Small test laboratories in foundries, food, cement and soil work burn off samples and weigh what is left. They need a benchtop muffle furnace that one person can load with tongs, a few crucibles at a time: ashing at 550 to 600 °C and ignition loss at 900 °C, several runs a day. Ashing gives off corrosive fumes. The room is dry, at 5 to 35 °C. The user wears heat gloves, but others brush past the furnace.

It plugs into an earthed 230 V, 50 Hz, 16 A socket behind a 30 mA residual-current breaker. The laboratories keep spare 96 × 96 mm panel temperature controllers, so these must fit (IEC 61554, cut-out 92 to 92.8 mm square). If the temperature control fails with the heat on, the furnace must cut its own heat.

We build laboratory equipment, with sheet-metal, machining, welding, painting and electrical assembly shops. Outside suppliers cast, mould, plate, grind, make springs and glassware, and sell refractories and electrical parts.

| Target or limit | Value |
|---|---|
| Yearly volume | 300 |
| Clear working space, free of any probe | at least 90 wide × 90 high × 170 mm deep |
| Working temperature, held | 900 °C |
| Power | at most 2 kW |
| Size shut, over handle and cord entry | at most 420 wide × 700 deep × 560 mm high |
| Mass | at most 35 kg |
| Free room round the mouth, door open | at least 20 mm |
| Hand force to shut or open | at most 40 N |
| Misuse at the handle | 150 N down, 100 N toward the furnace |
| Painted surfaces at full heat | at most 80 °C |
| Cost to make | €900, with little tooling of its own |

## Design

## What the brief comes down to

Three things pull against each other: a chamber at 900 °C, controls that must stay cool, and a bench space 420 mm wide. I rate the furnace at 1000 °C for margin. The handle loads set the latch, and 35 kg sets the insulation.

| Choice | Taken | Alternative | Why it loses |
|---|---|---|---|
| Heater | Wire wound outside a closed muffle | Open coils in the chamber walls | Wire sits in the fumes, and live metal within reach of the tongs |
| Insulation | Fibre blanket | Insulating brick | 18 litres at 0.6 kg/l weigh 10.9 kg against 2.4 kg; the furnace reaches 38.5 kg |
| Controls | Below the chamber | Beside it | At 420 mm wide, the air gaps beside the hot box shrink to 15 mm |
| Door | Hinged on the left | Dropping down | Its hot face lies under the user's forearms |
| Closing | Lever on a wedge | Magnets | They weaken with heat, at the hottest part of the front |

## A muffle that carries its own winding

The muffle is bought to size: 100 × 100 × 230 mm inside, walls 10 mm. The thermocouple enters 34 mm through the back, which leaves 196 mm clear in front of it.

Grooves round the corners hold 66 turns of 1.4 mm iron-chromium-aluminium wire, about 30 m. Hot, with its tails, it has 29.7 Ω: 230²/29.7 = 1780 W, or 1.3 W/cm² of wire. Alumina cement covers it. The tails are folded threefold, so they run cooler.

About 75 mm of blanket surrounds the muffle. At 0.2 W/m·K over a mean 0.29 m², it loses roughly 650 W at 900 °C, so power is left for heating up.

## Keeping the controls cool

The insulation sits in a galvanised inner box on a shelf, with the controls below. Air enters low louvres, passes the relay, rises through slots in the shelf and leaves by high louvres. About 30 mm stays free beside and above the box. The element's terminals go behind the box, which the 700 mm depth allows.

The relay passes 7.7 A and sheds about 9.4 W. On a 2.7 K/W heat sink that is 25 K above the bay's air. That air's own warmth, in a room at 35 °C, must be measured against the relay's and controller's limits.

A thermal fuse ends 3 mm behind the muffle. If the relay sticks on, the fuse melts at 1064 °C, with the chamber at an estimated 1140 °C.

## A plugged door that swings clear

A brick plug 35 mm deep fills the throat. Square-sided, its far corner would swing out 49.96 mm from the chamber's axis, in a bore of 50. A 5° taper gives it 3 mm.

The door's own edge stops it on the front plate at 102°. The plug then stands 25 mm beside the mouth; at 90° it would be 13 mm.

Nothing live enters the chamber, but hot refractory leaks a little current, and someone will forget to switch off before loading. So a striker under the door holds in a switch in the control panel, which cuts both poles of the element when the door lets it out. It opens within 4 mm, 138 mm from the hinge: under 2° of door, with the plug still in the throat. The red lamp takes both its poles from the element's side of this switch; wired to the supply's neutral, it would pass up to 0.5/230 = 2.2 mA round the open contact wherever a socket's poles are swapped.

A 5 mm felt seal is squeezed 1 mm on the ceramic collar alone: 10 900 mm² at 10 kPa is 109 N. Taken about the hinge, with 4 N from the door switch, the catch must hold (109 × 97 + 4 × 138)/237 = 47 N.

## Pulling 47 N with one hand

The lever turns on the door and drops into a notched catch. A 25° lead-in and an 8° flank draw it in by about 3.7 mm; the seal needs 2.4 mm there. The knob's arm is 1.4 times the catch's. Lifting 7 to 11° frees the door, depending on how deep the lever sits. An 8° wedge holds if friction exceeds 0.14. Greased steel can fall to 0.1: unless the lever's weight and washers prove enough, the flank must be flatter.

Pushed with 100 N while off the catch, the 18 × 5 mm lever bends over its washers: 100 × 136/75 = 181 MPa. S355 yields at 355 MPa.

Two wave washers keep the lever where it is left. They have only 0.15 mm of travel and rolled plate varies by more, so the lever is spot-faced to 4.5 mm under the pivot's head.

## Sheet metal at 300 a year

The cost aim rules out dies of our own. A case wrapped from one sheet would need 470 mm legs on a 350 mm web, which strike the ram of an ordinary brake. So front and top are one folding, and the sides are welded on.

| Pieces | Material | Process | What it asks |
|---|---|---|---|
| Case, base, shelf, posts, runners, rear and control panels | DC01, 1.2 mm | Laser, brake (the rear panel stays flat), powder coat; all but the two panels welded together | One bend radius, 15 mm laps |
| Side panels | DC01, 1.2 mm | Laser; 38 strokes of a stock louvre tool; welded in, powder coat | Shallow, identical hoods |
| Front plate, door shell | S355, 2 mm | Laser, brake, welded corners, powder coat | The plate's rim holes drilled after bending |
| Door striker | S355, 2 mm | Laser, brake, powder coat | Open 45° bends in its step |
| Inner box | DX51D, 1.2 mm | Laser, brake, spot weld | Play across bends |
| Brick retainer | Stainless 304, 1.2 mm | Laser, brake | Pilot holes |
| Lever, bracket, catch | S355; catch S235 | Laser; brake for the bent two; lever and bracket drilled; plate | Lever bored and faced in one set-up |
| Pivot | C45 | Turned, slot milled | Shoulder length ±0.03 mm |
| Legend plate | Aluminium 5052 | Laser, paint | Flat |
| Heat sink | Aluminium 6063 | Sawn extrusion, drilled, anodised | Even section |

## Bought in

Muffle, bricks, fibre parts and porcelain come cut to size. Wire comes on the spool. Hinges, knob, controller, relay, lamps, switches, panel fuse and fasteners are catalogue parts. Catalogue thermal fuses end far below 1064 °C: a maker of the gold-link one must be found.

## Building it

1. Weld and coat the case.
2. Wind and cement the muffle, pack it in the inner box, and slide this in from the rear.
3. Build latch and door, hinge the door to the front plate, and hang the plate on the case's top lip.
4. Slide the box in its 3 mm slots until the collar stands 1.5 mm proud of the plate; tighten it.
5. Fit relay, control panel, door striker, wiring and rear panel. Test earth and insulation, and that the open door cuts both poles, then bake out.

## Against the brief

| Target | Verdict |
|---|---|
| 300 a year | Met: no process needs a larger batch |
| Working space | Met: 100 × 100 × 196 mm |
| 900 °C held | To be tested, with heating time and life at several runs a day |
| Corrosive fumes | Open: an alumina tube leads them out at the rear, but the gaps round it and the thermocouple in the muffle's back must be sealed |
| 2 kW | Met: 1.78 kW hot; 1.85 kW when switched on cold, at 28.6 Ω |
| Socket | Met for current: 1850/230 = 8 A of 16 A; leakage through hot or damp refractory must be measured against the 30 mA breaker |
| Controller cut-out | Met: 92.4 mm |
| Size | Met: 375 × 601 × 505 mm |
| 35 kg | Met: about 30 kg |
| Room at the mouth | Met: 25 mm |
| 40 N | To be tested: estimated 17 N greased, 36 N dry |
| Handle loads | To be tested: lever has margin; pivot, bracket, catch, hinges and the sheet round them not worked out, which must precede release |
| 80 °C surfaces | Missed on estimate at 1000 °C: door 79 to 95 °C, front plate 95 to 104 °C. Before release each needs a second, painted skin with air rising behind it, to be measured at 1000 °C in a room at 35 °C; the hinges must move outward to make room for the plate's skin behind the open door, which must still leave 20 mm free at the mouth; the door's striker, 5 mm off the plate, must move forward to pass that skin. Case and rear panel have still to be worked out |
| Heat cut on failure | To be tested, once a maker of the thermal fuse is found |
| €900 | Not costed, which must be done before release; served by the stock louvre tool, bought refractories and one side panel for both sides |

Weak spots, all still open:

- Only the knob is meant for the hand. Others brush past the bare lever and catch, and past the striker, whose top is as hot as the door: their protection is missed. Before release all three need heat-insulating covers. How these are fixed, and how the lever still turns on its pivot and drops freely into its notch, has to be worked out.
- The latch gives, so the seal is probably squeezed 0.8 mm at the hinge and 0.5 mm at the latch. It limits leakage but isn't gas-tight: the latch must be stiffened, and the leak of fumes measured while ashing.

The model still lacks the second skins on door and front plate, the hinges' move outward, the striker's move forward, the covers on lever, catch and striker, the seals in the muffle's back, and the stiffer latch.

design.py (build123d, millimetres) builds the pieces and their assembly, and ends with product, the parts list, where each made piece names the folder of its shop programs. Part 1 of 2:

FILE: design.py
"""Benchtop muffle furnace: chamber 100 x 100 x 230, 230 V, 1.8 kW, 1000 C."""
from math import cos, radians, tan

from build123d import *


# Case; every inside bend radius is one thickness
WIDTH, DEPTH, HEIGHT = 350, 460, 470
SHEET, HEAVY_SHEET, LAP, PLAY, ROOM = 1.2, 2, 15, 0.2, 0.5
BEND, INNER_W, INNER_D = 2 * SHEET, WIDTH - 2 * SHEET, DEPTH - SHEET
RUNNER, RUNNER_L, RUNNER_X = 35, 400, 124
MID_Z, AXIS_Z = RUNNER + HEIGHT / 2, 331
LOUVRE_L, LOUVRE_W, LOUVRE_H, LOUVRE_PITCH, LOUVRE_X = 65, 10, 4, 18.5, 113
LOUVRE_BANKS = [(66, 6), (204, 13)]  # height of the lowest lip, rows
SHELF_Z, SHELF_D = 176, 362
AIR_SLOT, AIR_SLOT_X, AIR_SLOT_PITCH, AIR_SLOTS = (60, 14), 156, 80, 4
FOLD_PLAY = 0.7  # a side, between folded pieces that go into each other: four bends of 0.2 and two coats
SILL_Z, BAY_OPENING, LIP, SIDE_LIP_W, TOP_LIP_W = 192, 136, 13, 22, 200  # the two openings in the front, and its lips
POST_W, REAR_SCREW_PITCH = 20, 190

# Front plate, door and hinges
PLATE, PLATE_PROUD, PLATE_RIM, PLATE_SCREW_Y, PLATE_SCREW_Z = 306, 15, 14, -6.5, 125
DOOR, DOOR_PROUD, RIM_SCREW_X, RIM_SCREW_IN = 185, 50, 65, 7
SEAL_T, SEAL_SQUEEZE, SEAL_BORE, COLLAR_PROUD = 5, 1, 104, 1.5  # the seal bears on the collar alone
DOOR_D = DOOR_PROUD - COLLAR_PROUD - SEAL_T + SEAL_SQUEEZE
BRICK, BRICK_STEP, PLUG, PLUG_L, PLUG_TAPER, BACKING_T = 160, 138, 92, 35, 5, 22
RETAINER, RETAINER_RIM, RETAINER_TAB = DOOR - 2 * (HEAVY_SHEET + FOLD_PLAY), 12, 30
HINGE_L, HINGE_LEAF, HINGE_T, KNUCKLE, HINGE_Z, HINGE_HOLE, COUNTERSINK = 70, 23, 1.5, 9, 50, 5, 7.5
HINGE_HOLES = [(13, -26), (16, 0), (13, 26)]  # from the pin, along it
DOOR_SWING, LATCH_LIFT, LATCH_SWING = 102, 20, 333
HINGE_X, HINGE_Y = -(DOOR + KNUCKLE) / 2, -PLATE_PROUD - KNUCKLE / 2

# Latch
BRACKET_L, BRACKET_W, BRACKET_H, BRACKET_T, CROWN, BRACKET_SLOPE = 102, 21, 16, 3, 40, 60
BRACKET_HOLES = [(-5, 43.5), (5, 43.5), (0, 34.5)]
LEVER_W, LEVER_TIP_W, LEVER_EYE, LEVER_T, LEVER_TAIL, LEVER_ARM, LEVER_TILT = 18, 16, 20, 5, 14, 144, 6
PIVOT_X, PIVOT_D, PIVOT_PLAY, PIVOT_HEAD, PIVOT_HEAD_H = 36, 8, 0.1, 11.5, 3
PIVOT_L, PIVOT_THREAD, PIVOT_PITCH, PIVOT_EDGE, PIVOT_SLOT = 18, 6, 1, 0.7, (1.5, 1.2)
WAVE_WASHERS, WAVE_WASHER_T, WAVE_TRAVEL = 2, 0.5, 0.15  # nested; the travel is what the shoulder leaves them
SPOT_FACE, LEVER_LAND = 12, 4.5  # the seat of the pivot's head, and the lever's thickness under it
WASHER_ROOM = WAVE_WASHERS * WAVE_WASHER_T + WAVE_TRAVEL
JOURNAL_L = LEVER_LAND + WASHER_ROOM
KNOB_D, KNOB_H, KNOB_THREAD, KNOB_THREAD_L = 32, 29, 8, 12  # DIN 319 E
CATCH_X, CATCH_DROP, CATCH_W, CATCH_T, CATCH_FOOT, CATCH_L, CATCH_NOSE = 142, 4, 36, 4, 32, 97, 8
CATCH_HOLES = [(-24, -11), (-24, 11)]
NOTCH_DEPTH, NOTCH_ROOM, WEDGE_ANGLE = 21, 2, 8
LEAD_IN, LEAD_IN_ANGLE = 6, 25  # with the wedge it draws the lever in by 3.7, where the seal needs 2.4

# Control panel; places are from its middle
PANEL_H, PANEL_RIM, PANEL_SCREW_X, PANEL_SCREW_Z = 140, 15, 163, (-57, 51)
LEGEND, LEGEND_T, LEGEND_SCREW_GRID = (276, 134), 1, (254, 124)
BEZEL, BEZEL_H, CUT_OUT = 96, 6, 92.4  # IEC 61554: 96 x 96 in a cut-out of 92 +0.8
CONTROLLER_XY, DISPLAY, DISPLAY_Y, KEY, KEY_PITCH, KEY_Y = (-69, 3), (46, 18), 16, (11, 10), 13.5, -25
PILOT_LIGHTS = [(29, 0), (29, -10)]
CONTROLLER_BODY, CONTROLLER_D = 91, 80
LAMP_XY, SWITCH_XY, RING_D, RING_T = [(19, -6.5), (63, -6.5)], (107, -6.5), 28, 1
LAMP_THREAD, LAMP_D, SWITCH_THREAD, SWITCH_D = 16, 38, 12, 24
LAMP_COLLAR_H, SWITCH_BUSH, SWITCH_BALL_Z, SWITCH_THROW = 7, 8, 7, 14
DOOR_SWITCH_XY, DOOR_SWITCH_BEZEL, DOOR_SWITCH_CUT, DOOR_SWITCH_D, DOOR_SWITCH_PRESSED = (41, 43), (34, 18), (28, 14), 30, 8
STRIKER_W, STRIKER_FOOT, STRIKER_ROOM, STRIKER_KNEE, STRIKER_L, STRIKER_HOLES = 20, 43, 5, 68, 98, (-23, -37)  # from the plate's face and the door's underside

# Chamber and insulation
CHAMBER, CHAMBER_D, CHAMBER_R, MUFFLE_WALL, CEMENT = 100, 230, 5, 10, 4
MUFFLE, MUFFLE_L = CHAMBER + 2 * MUFFLE_WALL, CHAMBER_D + MUFFLE_WALL
WIRE, TURNS, PITCH, FIRST_TURN = 1.4, 66, 3.2, 22  # 30.2 m of FeCrAl and its tails: 28.6 ohm cold, 29.7 hot, 1780 W
LAST_TURN = FIRST_TURN + TURNS * PITCH
GROOVE_R, GROOVE_ROOT, GROOVE_FLANK, WIRE_BOW = 18, 1, 60, 0.2  # the wire bears in the corners' grooves, and stands off the flats
COIL, COIL_R = (MUFFLE + WIRE) / 2 + WIRE_BOW, GROOVE_R + WIRE / 2
TAIL_D, TAIL_X, TAIL_R, TAIL_OUT = 3, 92, 8, 26
BOX, BOX_Y, BOX_LAP, BOX_FOOT, BOX_SCREW_Z, FOOT_SCREW = 280, 4, 20, 28, 100, (125, 19)
MOUTH_WALL, COLLAR_T, REBATE, PAD_T, PACK, REFRACTORY_ROOM = 25, 25, 15, 75, BOX - 2 * SHEET, 3
COLLAR_Y = BOX_Y + SHEET
MUFFLE_Y = COLLAR_Y + COLLAR_T - REBATE
LID_Y = MUFFLE_Y + MUFFLE_L + PAD_T + SHEET
SUPPORT, SUPPORT_AT = (230, (PACK - MUFFLE) / 2 - CEMENT, 40), (70, 190)
PROBE_X, PROBE_D, PORCELAIN_PITCH, SENSOR_L, THERMAL_L = 25, 6, 33, 120, 73
TUBE_D, TUBE_BORE, TUBE_L, TUBE_COLLAR = 8, 4, 75, (14, 5)
BREATHER_D, BREATHER_Y, BREATHER_COLLAR = 10, 36, (16, 4)

# Electric parts at the rear, and each part's terminals in its own frame
RELAY_XY, BLOCK_XY = (-95, 290), (25, 405)  # the relay lies under the shelf, in the air from the low louvres
FUSE_X, GLAND_X, INLET_Z, INLET_THREAD, FUSE_D = 70, 120, 110, 16, 36
CORD, CORD_REACH, MAINS_PLUG = 8, 170, 52  # the 2 m cord is drawn short
PLUG_PINS = [(-12.7, -11.5, 7.1, 20.6), (12.7, -11.5, 7.1, 20.6), (0, 17.1, 8.7, 28.6)]  # IS 1293, 16 A: x, y, diameter, length
STUD, STUD_X, BASE_STUD_Y, REAR_STUD_Z, CLINCH_HOLE = 4, 85, (400, 370), 75, 6.4
PANEL_STUD, LID_STUD, LEAF_STUD = (105, -45), (-50, -90), 13
SINK_L, SINK_T, SINK_SEAT, RELAY_PITCH, RELAY_EAR = 100, 4, 64, 47.6, 4
FINS, FIN_PITCH, FIN_H, FIN_T = 4, 12, 26, 3  # on each side of the seat
PORCELAIN_FOOT, BLOCK_H, TERMINAL_W, TERMINAL_H, TERMINAL_FOOT_L, TERMINAL_BORE = 8, 20, 20, 36, 46, 4.5
INSERT, GRUB, GRUB_L, GRUB_Z, FERRULE_D, FERRULE_L = (10, 15, 22), 4, 8, (20, 31), 2, 10
LUG_L, LUG_T, LOCK_WASHER_T, TAB = 16, 0.8, 0.5, 6
CONTROLLER_PINS = [(x, y, -CONTROLLER_D - 4) for x, y in [(35, 30), (35, 18), (10, -30), (-2, -30), (-35, 18), (-35, 30)]]
LAMP_PINS = [(0, y, -LAMP_D - TAB) for y in (4, -4)]
SWITCH_PINS = [(0, y, -SWITCH_D - TAB) for y in (9, -9)]
DOOR_SWITCH_PINS = [(x, y, -DOOR_SWITCH_D - TAB) for x in (9, -9) for y in (3.5, -3.5)]
RELAY_PINS = [(14, 22, 25), (-14, 22, 25), (14, -22, 25), (-14, -22, 25)]
BLOCK_PINS = [(x, 0, BLOCK_H) for x in (-11, 11)]
FUSE_PINS = [(x, 0, -FUSE_D - TAB) for x in (-4, 4)]
PROBE_PINS = [(7, -12, 16), (-7, -12, 16)]

ON, UNDER = (Align.CENTER, Align.CENTER, Align.MIN), (Align.CENTER, Align.CENTER, Align.MAX)
BOTH, FLIP = (-1, 1), Rot(0, 180, 0)


def facing(x, y, z):
    """A place whose z looks toward the user and whose y looks up; times FLIP it looks to the rear."""
    return Pos(x, y, z) * Rot(90, 0, 0)


def seat(point, way):
    return Plane(point, z_dir=way).location


# Places
CASE_AT = facing(0, 0, MID_Z) * FLIP
BASE_AT = Pos(0, INNER_D / 2, RUNNER)
SHELF_AT = Pos(0, SHEET + SHELF_D / 2, SHELF_Z - SHEET)
REAR_AT = facing(0, INNER_D, MID_Z) * FLIP
POST_AT = facing(0, INNER_D, MID_Z)
PLATE_AT = facing(0, -PLATE_PROUD, AXIS_Z) * FLIP
DOOR_AT = facing(0, -PLATE_PROUD - DOOR_PROUD, AXIS_Z) * FLIP
LINING_AT = DOOR_AT * Pos(0, 0, HEAVY_SHEET)
RETAINER_AT = DOOR_AT * Pos(0, 0, DOOR_D) * FLIP
HINGES_AT = [Pos(HINGE_X, HINGE_Y, AXIS_Z + s * HINGE_Z) for s in BOTH]
BRACKET_AT = facing(PIVOT_X, -PLATE_PROUD - DOOR_PROUD, AXIS_Z)
LEVER_AT = BRACKET_AT * Pos(0, 0, BRACKET_H + WASHER_ROOM) * Rot(0, 0, LEVER_TILT)
CATCH_AT = facing(CATCH_X, -PLATE_PROUD, AXIS_Z - CATCH_DROP)
PANEL_AT = facing(0, 0, RUNNER + PANEL_H / 2)
LEGEND_AT = PANEL_AT * Pos(0, 0, SHEET)
FASCIA = LEGEND_AT * Pos(0, 0, LEGEND_T)
CONTROLLER_AT, SWITCH_AT, LAMPS_AT = FASCIA * Pos(CONTROLLER_XY), FASCIA * Pos(SWITCH_XY), [FASCIA * Pos(xy) for xy in LAMP_XY]
DOOR_SWITCH_AT = FASCIA * Pos(DOOR_SWITCH_XY)
STRIKER_AT = Pos(DOOR_SWITCH_XY[0], -PLATE_PROUD, AXIS_Z - DOOR / 2)
BOX_AT = Pos(0, (BOX_Y + LID_Y) / 2, AXIS_Z - BOX / 2)
BOX_FRONT_AT = facing(0, BOX_Y, AXIS_Z) * FLIP
MUFFLE_AT = facing(0, MUFFLE_Y, AXIS_Z) * FLIP
LID_AT = facing(0, LID_Y, AXIS_Z)
TERMINALS_AT = [LID_AT * FLIP * Pos(s * TAIL_X, COIL) for s in BOTH]
FERRULES_AT = [at * Pos(0, (TAIL_D - FERRULE_D) / 2, TERMINAL_H) for at in TERMINALS_AT]
SENSOR_AT, THERMAL_AT = (LID_AT * FLIP * Pos(s * PROBE_X, 0) for s in BOTH)
SINK_AT, BLOCK_AT = Pos(*RELAY_XY, RUNNER + SHEET), Pos(*BLOCK_XY, RUNNER + SHEET)
RELAY_AT = SINK_AT * Pos(0, 0, SINK_T)
FUSE_AT, GLAND_AT = (facing(x, DEPTH, INLET_Z) * FLIP for x in (FUSE_X, GLAND_X))
PLUG_AT = facing(GLAND_X, DEPTH + CORD_REACH, MAINS_PLUG / 2)
LOUVRES = [(s * LOUVRE_X, z + row * LOUVRE_PITCH - MID_Z) for s in BOTH for z, rows in LOUVRE_BANKS for row in range(rows)]
QUARTER_TURNS = [Pos(0, 0, FIRST_TURN + k * PITCH / 4) * Rot(0, 0, -90 * k) for k in range(4 * TURNS)]
SUPPORTS = [Pos(0, (SUPPORT[1] - PACK) / 2, z) for z in SUPPORT_AT]

# Studs, placed by their heads, which the upper hinge and the legend plate cover at the front
EARTHED, STUDS, GRIPS = zip(  # piece, stud, thickness under the lug
    *[("Base", Pos(STUD_X, y, RUNNER), SHEET) for y in BASE_STUD_Y],
    ("Inner box lid", LID_AT * Pos(*LID_STUD, SHEET) * FLIP, SHEET),
    ("Rear panel", facing(STUD_X, DEPTH, REAR_STUD_Z), SHEET),
    ("Front plate", HINGES_AT[1] * facing(-LEAF_STUD, KNUCKLE / 2, -LEAF_STUD) * FLIP, HEAVY_SHEET),
    ("Control panel", LEGEND_AT * Pos(PANEL_STUD) * FLIP, SHEET))
LUGS = [at * Pos(0, 0, grip) for at, grip in zip(STUDS, GRIPS)]
MOUNTING_STUDS = [at * Pos(0, y, -SHEET) for at, y in [(SINK_AT, -RELAY_PITCH / 2), (SINK_AT, RELAY_PITCH / 2), (BLOCK_AT, 0)]]

# Screws: the face under the head
PLATE_SCREWS = [seat((s * PLATE / 2, PLATE_SCREW_Y, AXIS_Z + u * PLATE_SCREW_Z), (s, 0, 0)) for s in BOTH for u in BOTH]
RIM_SCREWS = [*(RETAINER_AT * seat((u * RIM_SCREW_X, s * DOOR / 2, RIM_SCREW_IN), (0, s, 0)) for s in BOTH for u in BOTH),
              *(RETAINER_AT * seat((s * DOOR / 2, 0, RIM_SCREW_IN), (s, 0, 0)) for s in BOTH)]
FIXED_LEAF_SCREWS = [at * facing(-u, KNUCKLE / 2 - HINGE_T, z) for at in HINGES_AT for u, z in HINGE_HOLES]
DOOR_LEAF_SCREWS = [at * seat((KNUCKLE / 2 - HINGE_T, -u, z), (-1, 0, 0)) for at in HINGES_AT for u, z in HINGE_HOLES]
CATCH_SCREWS = [CATCH_AT * Pos(x, y, CATCH_T) for x, y in CATCH_HOLES]
BRACKET_SCREWS = [BRACKET_AT * Pos(x, s * y, BRACKET_T) for s in BOTH for x, y in BRACKET_HOLES]
PANEL_SCREWS = [LEGEND_AT * Pos(s * PANEL_SCREW_X, z) for s in BOTH for z in PANEL_SCREW_Z]
LEGEND_SCREWS = [FASCIA * at for at in GridLocations(*LEGEND_SCREW_GRID, 2, 2)]
STRIKER_SCREWS = [STRIKER_AT * Pos(0, y, -HEAVY_SHEET) * FLIP for y in STRIKER_HOLES]
REAR_SCREWS = [REAR_AT * Pos(0, 0, SHEET) * at for at in GridLocations(INNER_W - POST_W, REAR_SCREW_PITCH, 2, 3)]
LID_SCREWS = [LID_AT * seat((s * (BOX / 2 + PLAY + SHEET), u * BOX_SCREW_Z, BOX_LAP / 2), (s, 0, 0)) for s in BOTH for u in BOTH]
FRONT_FOOT_SCREWS = [Pos(s * FOOT_SCREW[0], BOX_Y + FOOT_SCREW[1], SHELF_Z - SHEET) * FLIP for s in BOTH]
REAR_FOOT_SCREWS = [Pos(s * FOOT_SCREW[0], LID_Y + FOOT_SCREW[1], SHELF_Z + SHEET) for s in BOTH]
PORCELAIN_SCREWS = [at * Pos(s * PORCELAIN_PITCH / 2, 0, PORCELAIN_FOOT) for at in (*TERMINALS_AT, SENSOR_AT, THERMAL_AT) for s in BOTH]
GRUB_SCREWS = [at * facing(0, TAIL_D / 2 - d - GRUB_L, z) for at in TERMINALS_AT for d, z in zip((TAIL_D, FERRULE_D), GRUB_Z)]
MOUNTING_NUTS = [*(RELAY_AT * Pos(0, s * RELAY_PITCH / 2, RELAY_EAR) for s in BOTH), BLOCK_AT * Pos(0, 0, PORCELAIN_FOOT)]
CLEAR = {2.9: 3.4, 3: 3.4, 3.5: 4, 4: 4.5, 4.2: 4.8, 5: 5.5, 8: 8.4}
PILOT = {2.9: 2.3, 3.5: 2.7, 4.2: 3.2}


def holes(piece_at, screws, d, reach=12):
    """Holes for these screws in the piece that is being built."""
    with Locations([piece_at.inverse() * at for at in screws]):
        Cylinder(d / 2, 2 * reach, mode=Mode.SUBTRACT)


def foot_slots(piece_at, screws):
    """They let the inner box slide until the collar stands proud of the front plate."""
    with BuildSketch(*(piece_at.inverse() * at for at in screws)) as slots:
        SlotCenterToCenter(REFRACTORY_ROOM, CLEAR[5], rotation=90)
    extrude(slots.sketch, -SHEET, mode=Mode.SUBTRACT)


def web(width, length, t=SHEET):
    """The flat between the bends of a pan of this outside size."""
    Box(width - 4 * t, length - 4 * t, t, align=ON)


def flange(sides, reach, length, height, t=SHEET, ear=0, at=(0, 0)):
    """A square bend and its leg on each of the sides (angles about z), its outside at reach.
    A negative height folds down; ears lengthen the leg to shut the corners."""
    with BuildPart() as bent:
        with BuildSketch(Plane.XZ), Locations((reach - 2 * t, 2 * t)):
            Circle(2 * t)
            Circle(t, mode=Mode.SUBTRACT)
            Rectangle(2 * t, 2 * t, align=(Align.MIN, Align.MAX), mode=Mode.INTERSECT)
        extrude(amount=length / 2, both=True)
        with Locations((reach - t / 2, 0, 2 * t)):
            Box(t, length + 2 * ear, abs(height) - 2 * t, align=ON)
        if height < 0:
            mirror(about=Plane.XY.offset(t / 2), mode=Mode.REPLACE)
    add([Pos(at) * Rot(0, 0, side) * bent.part for side in sides])


def pan(width, length, height, t=SHEET):  # the corner seams are welded and dressed, and drawn without the weld
    web(width, length, t)
    flange([0, 180], width / 2, length - 4 * t, height, t, ear=t - PLAY)
    flange([90, 270], length / 2, width - 4 * t, height, t, ear=2 * t)


def square(size, start, end, mode=Mode.ADD, radius=CHAMBER_R):
    """A square with round corners, extruded along z."""
    with BuildSketch(Plane.XY.offset(start)) as section:
        RectangleRounded(size, size, radius)
    extrude(section.sketch, end - start, mode=mode)


def round_chamber(wall, start, end, mode=Mode.ADD):
    """A square that stands off the chamber by wall."""
    square(CHAMBER + 2 * wall, start, end, mode, CHAMBER_R + wall)


# ---- Case

def make_case():  # the sides are lapped on, since the brake can't fold so deep a U
    """Front and top in one. The front plate hangs on the top lip while its screws are started; the four short side lips give to them."""
    edge = PLATE / 2 - HEAVY_SHEET - FOLD_PLAY + SHEET
    with BuildPart() as case:
        web(INNER_W, HEIGHT)
        with BuildSketch():
            with Locations((0, SILL_Z - MID_Z)):
                Rectangle(2 * edge, AXIS_Z + edge - SILL_Z, align=(Align.CENTER, Align.MIN))
            with Locations((0, (BAY_OPENING - HEIGHT) / 2)):
                Rectangle(PLATE, BAY_OPENING)
        extrude(amount=SHEET, mode=Mode.SUBTRACT)
        for s in BOTH:
            flange([0, 180], BEND - edge, SIDE_LIP_W, -LIP, at=(0, AXIS_Z - MID_Z + s * PLATE_SCREW_Z))
        flange([270], BEND - edge, TOP_LIP_W, -LIP, at=(0, AXIS_Z - MID_Z))
        flange([0, 180], INNER_W / 2, HEIGHT - 2 * BEND - SHEET, LAP)
        flange([90], HEIGHT / 2, INNER_W - 2 * BEND, LAP)
        with BuildPart(mode=Mode.PRIVATE) as top:
            web(INNER_W, INNER_D)
            flange([0, 180], INNER_W / 2, INNER_D - 2 * BEND - SHEET, LAP)
            flange([90], INNER_D / 2, INNER_W - 2 * BEND, LAP)
        add(facing(0, HEIGHT / 2, INNER_D / 2) * top.part)
        with Locations([Pos(s * INNER_W / 2, HEIGHT / 2) * Rot(45, 0, 0) for s in BOTH]):
            Box(2 * BEND, 2 * PLAY, 2 * LAP, align=ON, mode=Mode.SUBTRACT)  # mitres between the laps
        holes(CASE_AT, PLATE_SCREWS, PILOT[3.5])
        holes(CASE_AT, PANEL_SCREWS, PILOT[4.2])
    return case.part


def hoods(inset=0):
    """The louvres' hoods as solids: their outsides, or with an inset of one thickness their insides."""
    radius = (LOUVRE_W ** 2 + LOUVRE_H ** 2) / (2 * LOUVRE_H)
    centre = SHEET + LOUVRE_H - radius
    with BuildPart() as hood:
        with BuildSketch(Plane.XY.offset(centre)):
            SlotCenterToCenter(LOUVRE_L - 2 * LOUVRE_W, 2 * (radius - inset))
            split(bisect_by=Plane.XZ, keep=Keep.BOTTOM)
        revolve(axis=Axis((0, 0, centre), (1, 0, 0)), revolution_arc=90)
        split(bisect_by=Plane.XY.offset(SHEET - inset))
    return [Pos(at) * hood.part for at in LOUVRES]


def slit_sheet():
    with BuildPart() as sheet:
        with BuildSketch():
            RectangleRounded(INNER_D - SHEET, HEIGHT - SHEET, 2)
            with Locations(LOUVRES):
                Rectangle(LOUVRE_L + BEND, SHEET, align=(Align.CENTER, Align.MAX), mode=Mode.SUBTRACT)
        extrude(amount=SHEET)
    return sheet.part

def make_side_panel():  # the same panel serves on the right
    with BuildPart() as panel:
        add(slit_sheet())
        add(hoods())
        add(hoods(SHEET), mode=Mode.SUBTRACT)
    return panel.part


def make_base():
    with BuildPart() as base:
        web(INNER_W, INNER_D)
        flange([0, 180], INNER_W / 2, INNER_D - LAP - 2 * BEND, LAP, at=(0, LAP / 2))
        flange([90], INNER_D / 2, INNER_W - 2 * BEND, LAP)
        flange([270], INNER_D / 2, PLATE - 2 * PLAY, LAP)
        holes(BASE_AT, LEGEND_SCREWS, CLEAR[4])
        holes(BASE_AT, [*STUDS, *MOUNTING_STUDS], STUD)
    return base.part


def make_runner():
    with BuildPart() as runner:
        pan(RUNNER, RUNNER_L, RUNNER)
        with GridLocations(0, RUNNER_L - 2 * RUNNER, 1, 2):
            Hole(3)  # drains for the pickling bath
    return runner.part


def make_shelf():  # carries the inner box; air from the control bay rises through its slots
    with BuildPart() as shelf:
        web(INNER_W, SHELF_D)
        with BuildSketch(), GridLocations(2 * AIR_SLOT_X, AIR_SLOT_PITCH, 2, AIR_SLOTS):
            SlotOverall(*AIR_SLOT, rotation=90)
        extrude(amount=SHEET, mode=Mode.SUBTRACT)
        flange([0, 180], INNER_W / 2, SHELF_D - 2 * LAP, LAP)
        flange([270], SHELF_D / 2, INNER_W - 2 * BEND, LAP)
        flange([90], SHELF_D / 2, INNER_W - 2 * BEND, -LAP)
        foot_slots(SHELF_AT, FRONT_FOOT_SCREWS)
        holes(SHELF_AT, REAR_FOOT_SCREWS, CLINCH_HOLE)
    return shelf.part


def make_rear_post():
    length = HEIGHT - 2 * (LAP + PLAY)
    with BuildPart() as post:
        with Locations((INNER_W / 2 - BEND, 0)):
            Box(POST_W - BEND, length, SHEET, align=(Align.MAX, Align.CENTER, Align.MIN))
        flange([0], INNER_W / 2, length, LAP)
        holes(POST_AT, REAR_SCREWS, PILOT[4.2])
    return post.part

def make_rear_panel():
    with BuildPart() as panel:
        with BuildSketch():
            RectangleRounded(INNER_W, HEIGHT - BEND, 3)
        extrude(amount=SHEET)
        holes(REAR_AT, REAR_SCREWS, CLEAR[4.2])
        holes(REAR_AT, [FUSE_AT, GLAND_AT], INLET_THREAD + ROOM)
        holes(REAR_AT, STUDS, STUD)
        holes(REAR_AT, [facing(0, DEPTH, AXIS_Z + BREATHER_Y)], BREATHER_D + 2 * REFRACTORY_ROOM)
    return panel.part


def make_front_plate():
    with BuildPart() as plate:
        pan(PLATE, PLATE, PLATE_RIM, HEAVY_SHEET)
        round_chamber(MOUTH_WALL + REFRACTORY_ROOM, 0, HEAVY_SHEET, Mode.SUBTRACT)
        holes(PLATE_AT, FIXED_LEAF_SCREWS, HINGE_HOLE)
        holes(PLATE_AT, CATCH_SCREWS, CLEAR[4])
        holes(PLATE_AT, PLATE_SCREWS, CLEAR[3.5])
        holes(PLATE_AT, STUDS, STUD)
    return plate.part


# ---- Door and latch

def make_door_shell():
    """It carries nothing electric, and is earthed through its steel hinges, whose seats stay bare."""
    with BuildPart() as shell:
        pan(DOOR, DOOR, DOOR_D, HEAVY_SHEET)
        holes(DOOR_AT, DOOR_LEAF_SCREWS, HINGE_HOLE)
        holes(DOOR_AT, BRACKET_SCREWS + RIM_SCREWS, CLEAR[3])
        holes(DOOR_AT, STRIKER_SCREWS, PILOT[2.9])
    return shell.part


def make_door_striker():
    """Hangs from the door in front of the plate, and steps back under the control panel's rim onto the door switch."""
    press = PLATE_PROUD - SHEET - LEGEND_T - DOOR_SWITCH_PRESSED
    with BuildPart() as striker:
        with BuildSketch(Plane.YZ):
            with BuildLine():
                FilletPolyline((press, -STRIKER_L), (press, -STRIKER_KNEE - STRIKER_ROOM - press), (-STRIKER_ROOM, -STRIKER_KNEE),
                               (-STRIKER_ROOM, 0), (-STRIKER_FOOT, 0), radius=[2 * HEAVY_SHEET, HEAVY_SHEET, 2 * HEAVY_SHEET])
                offset(amount=HEAVY_SHEET, side=Side.LEFT)
            make_face()
        extrude(amount=STRIKER_W / 2, both=True)
        fillet(striker.edges().filter_by(Axis.Y).group_by(Axis.Z)[0], 3)
        fillet(striker.edges().filter_by(Axis.Z).group_by(Axis.Y)[0], 3)
        holes(STRIKER_AT, STRIKER_SCREWS, CLEAR[2.9])
    return striker.part


def make_brick_retainer():
    with BuildPart() as retainer:
        web(RETAINER, RETAINER)
        flange([90, 270], RETAINER / 2, RETAINER - 2 * BEND, RETAINER_RIM)
        flange([0, 180], RETAINER / 2, RETAINER_TAB, RETAINER_RIM)
        square(BRICK_STEP + REFRACTORY_ROOM, 0, SHEET, Mode.SUBTRACT)
        holes(RETAINER_AT, RIM_SCREWS, PILOT[2.9])
    return retainer.part


def make_door_brick():
    """Its plug fills the throat, and tapers so that it swings clear."""
    face = DOOR_D - HEAVY_SHEET
    with BuildPart() as brick:
        square(BRICK, BACKING_T, face - SHEET)
        square(BRICK_STEP, BACKING_T, face)
        with BuildSketch(Plane.XY.offset(face)):
            RectangleRounded(PLUG, PLUG, CHAMBER_R)
        extrude(amount=PLUG_L, taper=PLUG_TAPER)
    return brick.part


def make_door_packing():
    """A square of blanket 25 thick presses the brick against the retainer; a strip 13 thick beds it all round."""
    face = DOOR_D - HEAVY_SHEET
    with BuildPart() as packing:
        square(DOOR - 2 * HEAVY_SHEET, 0, face - RETAINER_RIM)
        fillet(packing.edges().group_by(Axis.Z)[0], HEAVY_SHEET)
        square(RETAINER - BEND, 0, face - BEND)
        square(BRICK, BACKING_T, face, Mode.SUBTRACT)
        holes(LINING_AT, BRACKET_SCREWS, 7)  # dents of nuts and screws
        holes(LINING_AT, RIM_SCREWS + STRIKER_SCREWS, CLEAR[2.9], reach=7)
        with Locations([(LINING_AT.inverse() * at).position for at in DOOR_LEAF_SCREWS]), Locations((0, 0, 5)):
            Box(22, 10, face, align=UNDER, mode=Mode.SUBTRACT)
    return packing.part


def make_door_seal():
    """Drawn at its free thickness; the shut door squeezes it by a fifth on the collar, and its rim stays clear of the front plate."""
    with BuildPart() as seal:
        square(DOOR, 0, SEAL_T, radius=1)
        square(SEAL_BORE, 0, SEAL_T, Mode.SUBTRACT)
    return seal.part


def make_hinge_leaf(on_door):
    """Five knuckles; the fixed leaf has three, and the pin."""
    others = 3 if on_door else 2
    with BuildPart() as leaf:
        Cylinder(KNUCKLE / 2, HINGE_L)
        with Locations((0, KNUCKLE / 2)):
            Box(HINGE_LEAF, HINGE_T, HINGE_L, align=(Align.MAX, Align.MAX, Align.CENTER))
        with Locations([(0, 0, (2 * k + 1 - others) * HINGE_L / 5) for k in range(others)]):
            Box(KNUCKLE + 1, KNUCKLE + 1, HINGE_L / 5 + 0.1, mode=Mode.SUBTRACT)
        with Locations([HINGES_AT[0].inverse() * at for at in FIXED_LEAF_SCREWS]):
            CounterSinkHole(HINGE_HOLE / 2, COUNTERSINK / 2, HINGE_T, 90)
        if on_door:
            Hole(KNUCKLE / 2 - HINGE_T)
            mirror(about=Plane((0, 0, 0), z_dir=(1, -1, 0)), mode=Mode.REPLACE)
        else:
            Cylinder(KNUCKLE / 2 - HINGE_T - 0.05, HINGE_L)
    return leaf.part


def make_pivot_bracket():
    rise = BRACKET_H - BRACKET_T
    knee = CROWN / 2 + rise / tan(radians(BRACKET_SLOPE))
    with BuildPart() as bracket:
        with BuildSketch(Plane.YZ):
            with BuildLine():
                FilletPolyline((-BRACKET_L / 2, 0), (-knee, 0), (-CROWN / 2, rise), (CROWN / 2, rise), (knee, 0), (BRACKET_L / 2, 0),
                               radius=[2 * BRACKET_T, BRACKET_T, BRACKET_T, 2 * BRACKET_T])
                offset(amount=BRACKET_T, side=Side.LEFT)
            make_face()
        extrude(amount=BRACKET_W / 2, both=True)
        fillet(bracket.edges().filter_by(Axis.Z), 2)
        holes(BRACKET_AT, BRACKET_SCREWS, CLEAR[3], reach=BRACKET_T)
        Hole((PIVOT_THREAD + PIVOT_PLAY) / 2)
    return bracket.part


def make_latch_lever():
    """Spot-faced to size from its back, so that a thick or thin sheet leaves the wave washers the same travel."""
    taper = CATCH_X - PIVOT_X + CATCH_T
    half = [(-LEVER_TAIL, LEVER_W / 2), (taper, LEVER_W / 2), (LEVER_ARM, LEVER_TIP_W / 2)]
    with BuildPart() as lever:
        with BuildSketch() as outline:
            Polygon(*[(x, -y) for x, y in half], *half[::-1], align=None)
            fillet(outline.vertices().group_by(Axis.X)[0], 2)
            Circle(PIVOT_D / 2, mode=Mode.SUBTRACT)
            with Locations((LEVER_ARM, 0)):
                Circle(LEVER_EYE / 2)
                Circle(CLEAR[KNOB_THREAD] / 2, mode=Mode.SUBTRACT)
        extrude(amount=LEVER_T)
        with Locations((0, 0, LEVER_LAND)):
            Cylinder(SPOT_FACE / 2, LEVER_T, align=ON, mode=Mode.SUBTRACT)
    return lever.part


def make_pivot_screw():
    """Its lock nut, at 4 N m, draws the shoulder onto the bracket; lever and wave washers turn on the journal, in graphite paste."""
    with BuildPart() as screw:
        Cylinder(PIVOT_HEAD / 2, PIVOT_HEAD_H, align=ON)
        Cylinder((PIVOT_D - PIVOT_PLAY) / 2, JOURNAL_L, align=UNDER)
        Cylinder(PIVOT_THREAD / 2, PIVOT_L, align=UNDER)
        ends = screw.edges().filter_by(GeomType.CIRCLE).sort_by(Axis.Z)
        chamfer([ends[0], ends[-1]], PIVOT_EDGE)
        with Locations((0, 0, PIVOT_HEAD_H)):
            Box(2 * PIVOT_HEAD, *PIVOT_SLOT, align=UNDER, mode=Mode.SUBTRACT)
    return screw.part


def make_catch():
    """The notch's lead-in picks up the lever's lower edge, and its sloping flank wedges the door onto its seal."""
    front = DOOR_PROUD + BRACKET_H + WASHER_ROOM + LEVER_T
    bears = CATCH_DROP + (CATCH_X - CATCH_T - PIVOT_X) * tan(radians(LEVER_TILT)) - LEVER_W / 2 / cos(radians(LEVER_TILT))
    top, floor, back = CATCH_W / 2, CATCH_W / 2 - NOTCH_DEPTH, front - LEVER_T - NOTCH_ROOM
    flank = [(y, front + (y - bears) * tan(radians(WEDGE_ANGLE))) for y in (floor, top - LEAD_IN)]
    flank.append((top, flank[1][1] + LEAD_IN * tan(radians(LEAD_IN_ANGLE))))
    with BuildPart() as catch:
        with BuildSketch() as foot, Locations((-CATCH_FOOT, 0)):
            Rectangle(CATCH_FOOT - 2 * CATCH_T, CATCH_W, align=(Align.MIN, Align.CENTER))
            fillet(foot.vertices().group_by(Axis.X)[0], 2)
        extrude(amount=CATCH_T)
        flange([0], 0, CATCH_W, CATCH_FOOT, CATCH_T)
        with BuildSketch(Plane.YZ) as arm:
            Polygon((-top, CATCH_FOOT), (top, CATCH_FOOT), (top, back), (floor, back), *flank,
                    (top, CATCH_L), (-top, CATCH_L - CATCH_NOSE), align=None)
            fillet(arm.vertices().sort_by(Axis.Y)[2:], 2)
        extrude(amount=-CATCH_T)
        holes(CATCH_AT, CATCH_SCREWS, CLEAR[4])
    return catch.part


def make_ball_knob():
    with BuildPart() as knob:
        with Locations((0, 0, KNOB_H - KNOB_D / 2)):
            Sphere(KNOB_D / 2)
        split(bisect_by=Plane.XY)
        Cylinder(KNOB_THREAD / 2, KNOB_THREAD_L, align=ON, mode=Mode.SUBTRACT)
    return knob.part


# ---- Inner box, muffle and insulation

def make_inner_box_half():
    """Two walls and a lap; two halves make the sleeve."""
    length = LID_Y - BOX_Y - 2 * BEND
    with BuildPart() as half:
        with Locations((-SHEET / 2, 0)):
            web(BOX + SHEET, LID_Y - BOX_Y)
        flange([0], BOX / 2, length, BOX - BEND)
        flange([180], BOX / 2 + SHEET, length - 2 * BOX_LAP, BOX_LAP)
        holes(BOX_AT, LID_SCREWS, PILOT[3.5])
    return half.part


def box_end(foot, play=0):
    """A cap over the sleeve that reaches down to the shelf; its origin lies on the chamber's axis."""
    reach, stand = BOX / 2 + play + SHEET, AXIS_Z - SHELF_Z
    middle = (0, (reach - stand) / 2)
    with Locations(middle):
        web(2 * reach, reach + stand)
    flange([0, 180], reach, reach + stand - 2 * BEND, BOX_LAP, at=middle)
    flange([90], reach, 2 * (reach - BEND), BOX_LAP)
    flange([270], stand, 2 * (reach - BEND), foot)


def make_inner_box_front():
    """It is the jig for the two halves, whose laps slide until they are welded."""
    with BuildPart() as front:
        box_end(BOX_FOOT)
        round_chamber(MOUTH_WALL + REFRACTORY_ROOM / 2, 0, SHEET, Mode.SUBTRACT)
        holes(BOX_FRONT_AT, FRONT_FOOT_SCREWS, CLINCH_HOLE)
    return front.part


def rear_openings(room):
    """For the two probes, the breather and the tail insulators."""
    for x, y, d in (PROBE_X, 0, PROBE_D), (0, BREATHER_Y, BREATHER_D), (TAIL_X, COIL, TUBE_D):
        with Locations(*{(-x, y), (x, y)}):
            Hole((d + room) / 2)


def make_inner_box_lid():
    with BuildPart() as lid:
        box_end(-BOX_FOOT, PLAY)
        rear_openings(ROOM)
        foot_slots(LID_AT, REAR_FOOT_SCREWS)
        holes(LID_AT, LID_SCREWS, CLEAR[3.5])
        holes(LID_AT, PORCELAIN_SCREWS, PILOT[3.5])
        holes(LID_AT, STUDS, STUD)
    return lid.part


def make_muffle():
    """V-grooves round its four corners keep the turns apart. Only the thermocouple and the breather pass its back wall."""
    depth = (PITCH - PLAY - GROOVE_ROOT) / 2 * tan(radians(GROOVE_FLANK))
    with BuildPart() as groove:
        with BuildSketch(Plane.XZ), Locations((GROOVE_R + depth / 2, 0)):
            Trapezoid(PITCH - PLAY, depth, GROOVE_FLANK, rotation=90)
        revolve(revolution_arc=90)
    with BuildPart() as muffle:
        round_chamber(MUFFLE_WALL, 0, MUFFLE_L)
        round_chamber(0, 0, CHAMBER_D, Mode.SUBTRACT)
        for x, y, d in (-PROBE_X, 0, PROBE_D), (0, BREATHER_Y, BREATHER_D):
            with Locations((x, y)):
                Hole((d + REFRACTORY_ROOM) / 2)
        with Locations(QUARTER_TURNS), Locations((COIL - COIL_R, COIL - COIL_R, PITCH / 8)):
            add(groove.part, mode=Mode.SUBTRACT)
    return muffle.part


def make_element():  # the three strands of each tail are drawn as one rod
    """Wound from the spool onto the muffle, under tension. Each tail is folded threefold and twisted, so that it stays cool."""
    slope, end = PITCH / 8 / COIL, LID_Y - MUFFLE_Y + TAIL_OUT
    quarter = FilletPolyline((0, COIL, 0), (COIL, COIL, PITCH / 8), (COIL, 0, PITCH / 4), radius=COIL_R)
    spurs = [[(s * x, COIL, z + s * x * slope) for x in (0, COIL, TAIL_X)] for s, z in zip(BOTH, (FIRST_TURN, LAST_TURN))]
    strands = [(WIRE, Wire([*(at * edge for at in QUARTER_TURNS for edge in quarter.edges()), *(Line(*spur[:2]).edge() for spur in spurs)])),
               *((TAIL_D, FilletPolyline(start, knee, (*knee[:2], end), radius=TAIL_R).wire()) for _, start, knee in spurs)]
    with BuildPart() as element:
        for d, path in strands:
            with BuildSketch(Plane(path @ 0, z_dir=path % 0)):
                Circle(d / 2)
            sweep(path=path)
    return element.part


def make_cement_coat():  # what runs in between the turns is left out
    with BuildPart() as coat:
        round_chamber(MUFFLE_WALL + CEMENT, REBATE, MUFFLE_L)
        round_chamber(MUFFLE_WALL, REBATE, MUFFLE_L, Mode.SUBTRACT)
        round_chamber(MUFFLE_WALL + WIRE_BOW + WIRE, FIRST_TURN - PITCH, LAST_TURN + PITCH, Mode.SUBTRACT)
        with Locations((-COIL, COIL, FIRST_TURN), (COIL, COIL, LAST_TURN)):
            Box(2 * COIL_R, 2 * WIRE, 2 * WIRE, mode=Mode.SUBTRACT)
    return coat.part


def make_mouth_collar():
    nose = COLLAR_Y + PLATE_PROUD + COLLAR_PROUD
    with BuildPart() as collar:
        square(PACK - 2 * ROOM, 0, COLLAR_T)
        round_chamber(MOUTH_WALL, -nose, 0)
        round_chamber(0, -nose, COLLAR_T, Mode.SUBTRACT)
        round_chamber(MUFFLE_WALL + 1, COLLAR_T - REBATE, COLLAR_T, Mode.SUBTRACT)
    return collar.part


def make_support_brick():
    with BuildPart() as brick:
        Box(*SUPPORT)
    return brick.part

def make_blanket_wrap():  # three layers drawn as one, and as packed
    """Wrap and pad are cut a tenth over, and so press the collar against the box's front."""
    with BuildPart() as wrap:
        square(PACK, REBATE, MUFFLE_L)
        round_chamber(MUFFLE_WALL + CEMENT, REBATE, MUFFLE_L, Mode.SUBTRACT)
        with Locations(SUPPORTS):
            Box(*SUPPORT, mode=Mode.SUBTRACT)
        with Locations((0, COIL)):
            Box(2 * (TAIL_X + TAIL_D), TAIL_D + PLAY, MUFFLE_L, align=ON, mode=Mode.SUBTRACT)
    return wrap.part


def make_blanket_pad():
    with BuildPart() as pad:
        square(PACK, 0, PAD_T)
        rear_openings(0)
        with Locations((0, BREATHER_Y, PAD_T)):
            Cylinder(BREATHER_COLLAR[0] / 2, BREATHER_COLLAR[1], align=UNDER, mode=Mode.SUBTRACT)
        holes(MUFFLE_AT * Pos(0, 0, MUFFLE_L), PORCELAIN_SCREWS + LID_SCREWS, CLEAR[3.5], reach=14)  # dents of the screws' tips
    return pad.part


def make_tail_insulator():
    """Its collar lies on the outside of the lid, shut in by the terminal."""
    with BuildPart() as tube:
        Cylinder(TUBE_D / 2, TUBE_L, align=UNDER)
        Cylinder(TUBE_COLLAR[0] / 2, TUBE_COLLAR[1], align=ON)
        Hole(TUBE_BORE / 2)
    return tube.part


def make_breather_tube():
    """Leads fumes from the chamber out through the rear panel."""
    with BuildPart() as tube:
        Cylinder(BREATHER_COLLAR[0] / 2, BREATHER_COLLAR[1], align=UNDER)
        Cylinder(BREATHER_D / 2, PAD_T + MUFFLE_WALL, align=UNDER)
        Cylinder(BREATHER_D / 2, DEPTH - LID_Y + 4, align=ON)
        Hole(3)
    return tube.part


def make_probe(length):
    """A closed sheath on a porcelain head. The thermocouple reaches into the chamber; the live thermal fuse ends behind its back wall."""
    with BuildPart() as probe:
        Cylinder(PROBE_D / 2, length, align=UNDER)
        fillet(probe.edges().sort_by(Axis.Z)[0], 2)
        Cylinder(22, PORCELAIN_FOOT, align=ON)
        with Locations(PROBE_PINS):
            Cylinder(3, 8, align=UNDER)
        holes(SENSOR_AT, PORCELAIN_SCREWS, CLEAR[3.5])
    return probe.part


def make_element_terminal():
    with BuildPart() as terminal:
        Box(TERMINAL_W, TERMINAL_W, TERMINAL_H, align=ON)
        Box(TERMINAL_FOOT_L, TERMINAL_W, PORCELAIN_FOOT, align=ON)
        Cylinder(TUBE_COLLAR[0] / 2 + ROOM, TUBE_COLLAR[1] + PLAY, align=ON, mode=Mode.SUBTRACT)
        Hole(TERMINAL_BORE / 2)
        holes(TERMINALS_AT[0], PORCELAIN_SCREWS, CLEAR[3.5])
        holes(TERMINALS_AT[0], GRUB_SCREWS, CLEAR[GRUB], reach=GRUB_L)
        with Locations((0, 0, TERMINAL_H)):
            Box(*INSERT, align=UNDER, mode=Mode.SUBTRACT)
    return terminal.part


def make_terminal_insert():
    """One grub screw pinches the element's tail, the other the ferrule of its lead."""
    with BuildPart() as insert:
        with Locations((0, 0, TERMINAL_H)):
            Box(*INSERT, align=UNDER)
        with Locations((0, (TAIL_D - TERMINAL_BORE) / 2, TERMINAL_H)):
            Hole(TERMINAL_BORE / 2)
        with Locations([facing(0, 0, z) for z in GRUB_Z]):
            Cylinder(GRUB / 2, GRUB_L, align=ON, mode=Mode.SUBTRACT)
    return insert.part


def make_grub_screw():
    with BuildPart() as screw:
        Cylinder(GRUB / 2, GRUB_L, align=UNDER)
    return screw.part

# ---- Controls and power

def control_openings():
    with Locations(CONTROLLER_XY):
        Box(CUT_OUT, CUT_OUT, SHEET, align=ON, mode=Mode.SUBTRACT)
    with Locations(LAMP_XY):
        Hole((LAMP_THREAD + ROOM) / 2)
    with Locations(SWITCH_XY):
        Hole((SWITCH_THREAD + ROOM) / 2)
    with Locations(DOOR_SWITCH_XY):
        Box(*DOOR_SWITCH_CUT, SHEET, align=ON, mode=Mode.SUBTRACT)


def make_control_panel():
    with BuildPart() as panel:
        pan(WIDTH, PANEL_H, PANEL_RIM)
        control_openings()
        holes(PANEL_AT, PANEL_SCREWS, CLEAR[4.2])
        holes(PANEL_AT, LEGEND_SCREWS, PILOT[2.9])
        holes(PANEL_AT, STUDS, STUD)
    return panel.part


def make_legend_plate():
    with BuildPart() as plate:
        with BuildSketch():
            RectangleRounded(*LEGEND, 1)
        extrude(amount=LEGEND_T)
        control_openings()
        holes(LEGEND_AT, LEGEND_SCREWS, CLEAR[2.9])
    return plate.part


def make_controller():
    with BuildPart() as controller:
        Box(BEZEL, BEZEL, BEZEL_H + 1, align=ON)
        chamfer(controller.edges().group_by(Axis.Z)[-1], 3)
        with Locations((0, 0, BEZEL_H)):
            Box(BEZEL - 12, BEZEL - 12, 1, align=ON, mode=Mode.SUBTRACT)
            with Locations(PILOT_LIGHTS):
                Hole(1.2, 1)  # windows of the output and alarm lights
        Box(CONTROLLER_BODY, CONTROLLER_BODY, CONTROLLER_D, align=UNDER)
        with Locations(CONTROLLER_PINS):
            Cylinder(3, 4, align=ON)
    return controller.part


def make_tile(size, radius, height):
    """The controller's display window, or one of its keys."""
    with BuildPart() as tile:
        with BuildSketch():
            RectangleRounded(*size, radius)
        extrude(amount=height)
    return tile.part


def make_controller_clip():  # slides on a ratchet in the housing's side until it bears on the panel
    with BuildPart() as clip, Locations((CONTROLLER_BODY / 2, 0)):
        Box(3, 20, 40, align=(Align.MIN, Align.CENTER, Align.MAX))
        Box(8, 36, 5, align=(Align.MIN, Align.CENTER, Align.MAX))
    return clip.part


def make_lamp_holder():
    with BuildPart() as holder:
        Cylinder(RING_D / 2, RING_T, align=ON)
        Cylinder(LAMP_THREAD / 2, LAMP_D, align=UNDER)
        with Locations(LAMP_PINS):
            Box(4.8, 0.8, TAB, align=ON)
    return holder.part


def make_ring(outside, bore, height, edge=0):
    """Washers, ferrules, the lamps' bezels and the switch's ring nut."""
    with BuildPart() as ring:
        Cylinder(outside / 2, height, align=ON)
        if edge:
            chamfer(ring.edges().sort_by(Axis.Z)[-1], edge)
        Hole(bore / 2)
    return ring.part


def make_lamp_lens():
    with BuildPart() as lens:
        Cylinder(LAMP_THREAD / 2, 2 * LAMP_COLLAR_H, align=ON)
        fillet(lens.edges().sort_by(Axis.Z)[-1], 3)
    return lens.part


def make_mains_switch():
    with BuildPart() as switch:
        with Locations((0, 0, -SWITCH_D)):
            Box(17, 29, SWITCH_D - SHEET - LEGEND_T, align=ON)
            Cylinder(SWITCH_THREAD / 2, SWITCH_D + SWITCH_BUSH, align=ON)
        with Locations((0, 0, SWITCH_BALL_Z)):
            Sphere(3.55, mode=Mode.SUBTRACT)
        with Locations(SWITCH_PINS):
            Box(6.3, 0.8, TAB, align=ON)
    return switch.part


def make_door_switch():
    """Snaps into the control panel; drawn with its plunger held in by the striker."""
    with BuildPart() as switch:
        Box(*DOOR_SWITCH_BEZEL, 2, align=ON)
        Box(*DOOR_SWITCH_CUT, DOOR_SWITCH_D, align=UNDER)
        Box(8, 6, DOOR_SWITCH_PRESSED, align=ON)
        with Locations(DOOR_SWITCH_PINS):
            Box(6.3, 0.8, TAB, align=ON)
    return switch.part


def make_switch_toggle():
    with BuildPart() as toggle:
        Cone(1.8, 2.8, 18, align=ON)
        fillet(toggle.edges().sort_by(Axis.Z)[-1], 2)
        Sphere(3.5)
    return toggle.part


def make_heat_sink():
    """A length of finned extrusion, about 2.7 K/W; the relay lies on thermal paste between the two banks of fins."""
    bank = (FINS - 1) * FIN_PITCH + FIN_T
    with BuildPart() as sink:
        with BuildSketch(Plane.YZ) as section:
            Rectangle(SINK_SEAT + 2 * bank, SINK_T, align=(Align.CENTER, Align.MIN))
            with GridLocations(SINK_SEAT + bank, 0, 2, 1), GridLocations(FIN_PITCH, 0, FINS, 1):
                Rectangle(FIN_T, SINK_T + FIN_H, align=(Align.CENTER, Align.MIN))
            fillet(section.vertices(), 1)
        extrude(amount=SINK_L / 2, both=True)
        holes(SINK_AT, MOUNTING_STUDS, CLEAR[4])
    return sink.part


def make_relay():
    with BuildPart() as relay:
        Box(45, 58, 22, align=ON)
        with Locations((0, 0, RELAY_EAR)), GridLocations(0, RELAY_PITCH, 1, 2):
            Box(12, 12, 22, align=ON, mode=Mode.SUBTRACT)
            Hole(CLEAR[4] / 2)
        with Locations(RELAY_PINS):
            Cylinder(4, 3, align=UNDER)
    return relay.part


def make_terminal_block():
    with BuildPart() as block:
        Box(36, 20, PORCELAIN_FOOT, align=ON)
        with Locations(BLOCK_PINS):
            Box(9, 14, BLOCK_H, align=UNDER)
        Hole(CLEAR[4] / 2)
    return block.part


def make_fuse_holder():
    with BuildPart() as holder:
        Cylinder(10, 3, align=ON)
        Cylinder(7, 12, align=ON)
        Cylinder(INLET_THREAD / 2, FUSE_D, align=UNDER)
        with Locations(FUSE_PINS):
            Box(0.8, 4.8, TAB, align=ON)
    return holder.part


def make_cable_gland():
    with BuildPart() as gland:
        with BuildSketch():
            RegularPolygon(9.5, 6, major_radius=False)
        extrude(amount=20)
        Cylinder(7.6, 25, align=ON)
        Cylinder(INLET_THREAD / 2, 8, align=UNDER)
        Hole(CORD / 2)
    return gland.part


def make_mains_plug():
    with BuildPart() as plug:
        Cylinder(MAINS_PLUG / 2, 28, align=UNDER)
        fillet(plug.edges().sort_by(Axis.Z)[-1], 10)
        for x, y, d, length in PLUG_PINS:
            with Locations((x, y, -28)):
                Cylinder(d / 2, length, align=UNDER)
    return plug.part


def make_earth_lug():
    with BuildPart() as lug:
        with BuildSketch():
            Circle(4.5)
            Rectangle(LUG_L, 5, align=(Align.MIN, Align.CENTER))
            Circle(2.15, mode=Mode.SUBTRACT)
        extrude(amount=LUG_T)
    return lug.part


# ---- Fasteners

def make_screw(d, length, head, height, socket=0):
    """A pan head with a cross recess, or a button head with a hexagon socket."""
    with BuildPart() as screw:
        Cylinder(head / 2, height, align=ON)
        fillet(screw.edges().sort_by(Axis.Z)[-1], height * (0.85 if socket else 0.55))
        with BuildSketch(Plane.XY.offset(height)):
            if socket:
                RegularPolygon(socket / 2, 6, major_radius=False)
            else:
                Rectangle(head / 2, d / 5)
                Rectangle(d / 5, head / 2)
        extrude(amount=-0.6 * height, mode=Mode.SUBTRACT)
        Cylinder(d / 2, length, align=UNDER)
    return screw.part


def make_hinge_screw(d, length):
    """DIN 966: the raised countersunk heads clear each other, so that the door's own edge is its stop."""
    with BuildPart() as screw:
        with BuildSketch(Plane.XZ):
            with BuildLine():
                dome = TangentArc((0, d / 4), (COUNTERSINK / 2, 0), tangent=(1, 0))
                Polyline(dome @ 1, (d / 2, (d - COUNTERSINK) / 2), (d / 2, -length), (0, -length), dome @ 0)
            make_face()
        revolve()
        with PolarLocations(0, 2, angular_range=180):
            Box(d, d / 5, 0.6 * d, mode=Mode.SUBTRACT)
    return screw.part


def make_nut(d, flats, height):
    with BuildPart() as nut:
        with BuildSketch():
            RegularPolygon(flats / 2, 6, major_radius=False)
            Circle(d / 2, mode=Mode.SUBTRACT)
        extrude(amount=height)
    return nut.part


def make_clinch_nut():
    with BuildPart() as nut:
        Cylinder(8.7 / 2, 2, align=ON)
        Cylinder(CLINCH_HOLE / 2, 0.9, align=UNDER)
        Hole(5 / 2)
    return nut.part


def make_stud(length):
    with BuildPart() as stud:
        Cylinder(STUD / 2, length, align=ON)
    return stud.part


def behind(screws, grip):
    """Where the nuts of these screws stand."""
    return [at * Pos(0, 0, -grip) * FLIP for at in screws]


def copies(name, first, last):
    return [f"{name}-{k}" for k in range(first, last + 1)]


def put(names, way, travel=60):
    return {"put": names if isinstance(names, list) else [names], "from": way, "travel": travel}


def clinch(k):
    """An earth stud is pressed in from the far side."""
    return put(f"Earth stud-{k}", -STUDS[k - 1].z_axis.direction, 20)


def earthing(k):
    """Lug, washer and nut go onto their stud."""
    return [put(f"{name}-{k}", STUDS[k - 1].z_axis.direction, 20) for name in ("Earth lug", "Lock washer", "Earth nut")]


def lead(colour, d, start, *via):
    """A wire from one terminal, through points, to another; it leaves each terminal along that place's z."""
    *via, end = via
    points = [start.position, *map(Vector, via), end.position]
    ways = [start.z_axis.direction, *((b - a).normalized() for a, b in zip(points, points[2:])), -end.z_axis.direction]
    return {"d": d, "finish": colour, "through": [["frame", *at] for at in zip(points, ways)]}


if __name__ == "__main__":
    side, half, lens = make_side_panel(), make_inner_box_half(), make_lamp_lens()
    nut_m4, lock_nut, nut_m16 = make_nut(4, 7, 3.2), make_nut(4, 7, 4.2), make_nut(16, 24, 8)
    hinge_screw, small_screw, case_screw = make_hinge_screw(4, 10), make_screw(2.9, 6.5, 5.5, 2.4), make_screw(4.2, 9.5, 8, 3.5)
    skin = SHEET + LEGEND_T
    toggle_at = SWITCH_AT * Pos(0, 0, SWITCH_BALL_Z)
    assembly = Compound(children=[
        CASE_AT * make_case(),  # Case-1
        *[Pos(s * INNER_W / 2, INNER_D / 2) * Rot(0, 0, s * 90) * facing(0, 0, MID_Z) * side for s in BOTH],  # Side panel
        BASE_AT * make_base(),  # Base-1
        *[Pos(s * RUNNER_X, DEPTH / 2) * make_runner() for s in BOTH],  # Runner
        SHELF_AT * make_shelf(),  # Shelf-1
        *[POST_AT * Rot(0, 0, turn) * make_rear_post() for turn in (180, 0)],  # Rear post
        REAR_AT * make_rear_panel(),  # Rear panel-1
        PLATE_AT * make_front_plate(),  # Front plate-1
        DOOR_AT * make_door_shell(),  # Door shell-1
        STRIKER_AT * make_door_striker(),  # Door striker-1
        LINING_AT * make_door_packing(),  # Door packing-1
        LINING_AT * make_door_brick(),  # Door brick-1
        RETAINER_AT * make_brick_retainer(),  # Brick retainer-1
        RETAINER_AT * FLIP * make_door_seal(),  # Door seal-1
        *[at * make_hinge_leaf(False) for at in HINGES_AT],  # Hinge fixed leaf
        *[at * make_hinge_leaf(True) for at in HINGES_AT],  # Hinge door leaf
        BRACKET_AT * make_pivot_bracket(),  # Pivot bracket-1
        LEVER_AT * make_latch_lever(),  # Latch lever-1
        LEVER_AT * Pos(0, 0, LEVER_LAND) * Rot(0, 0, 45) * make_pivot_screw(),  # Pivot screw-1
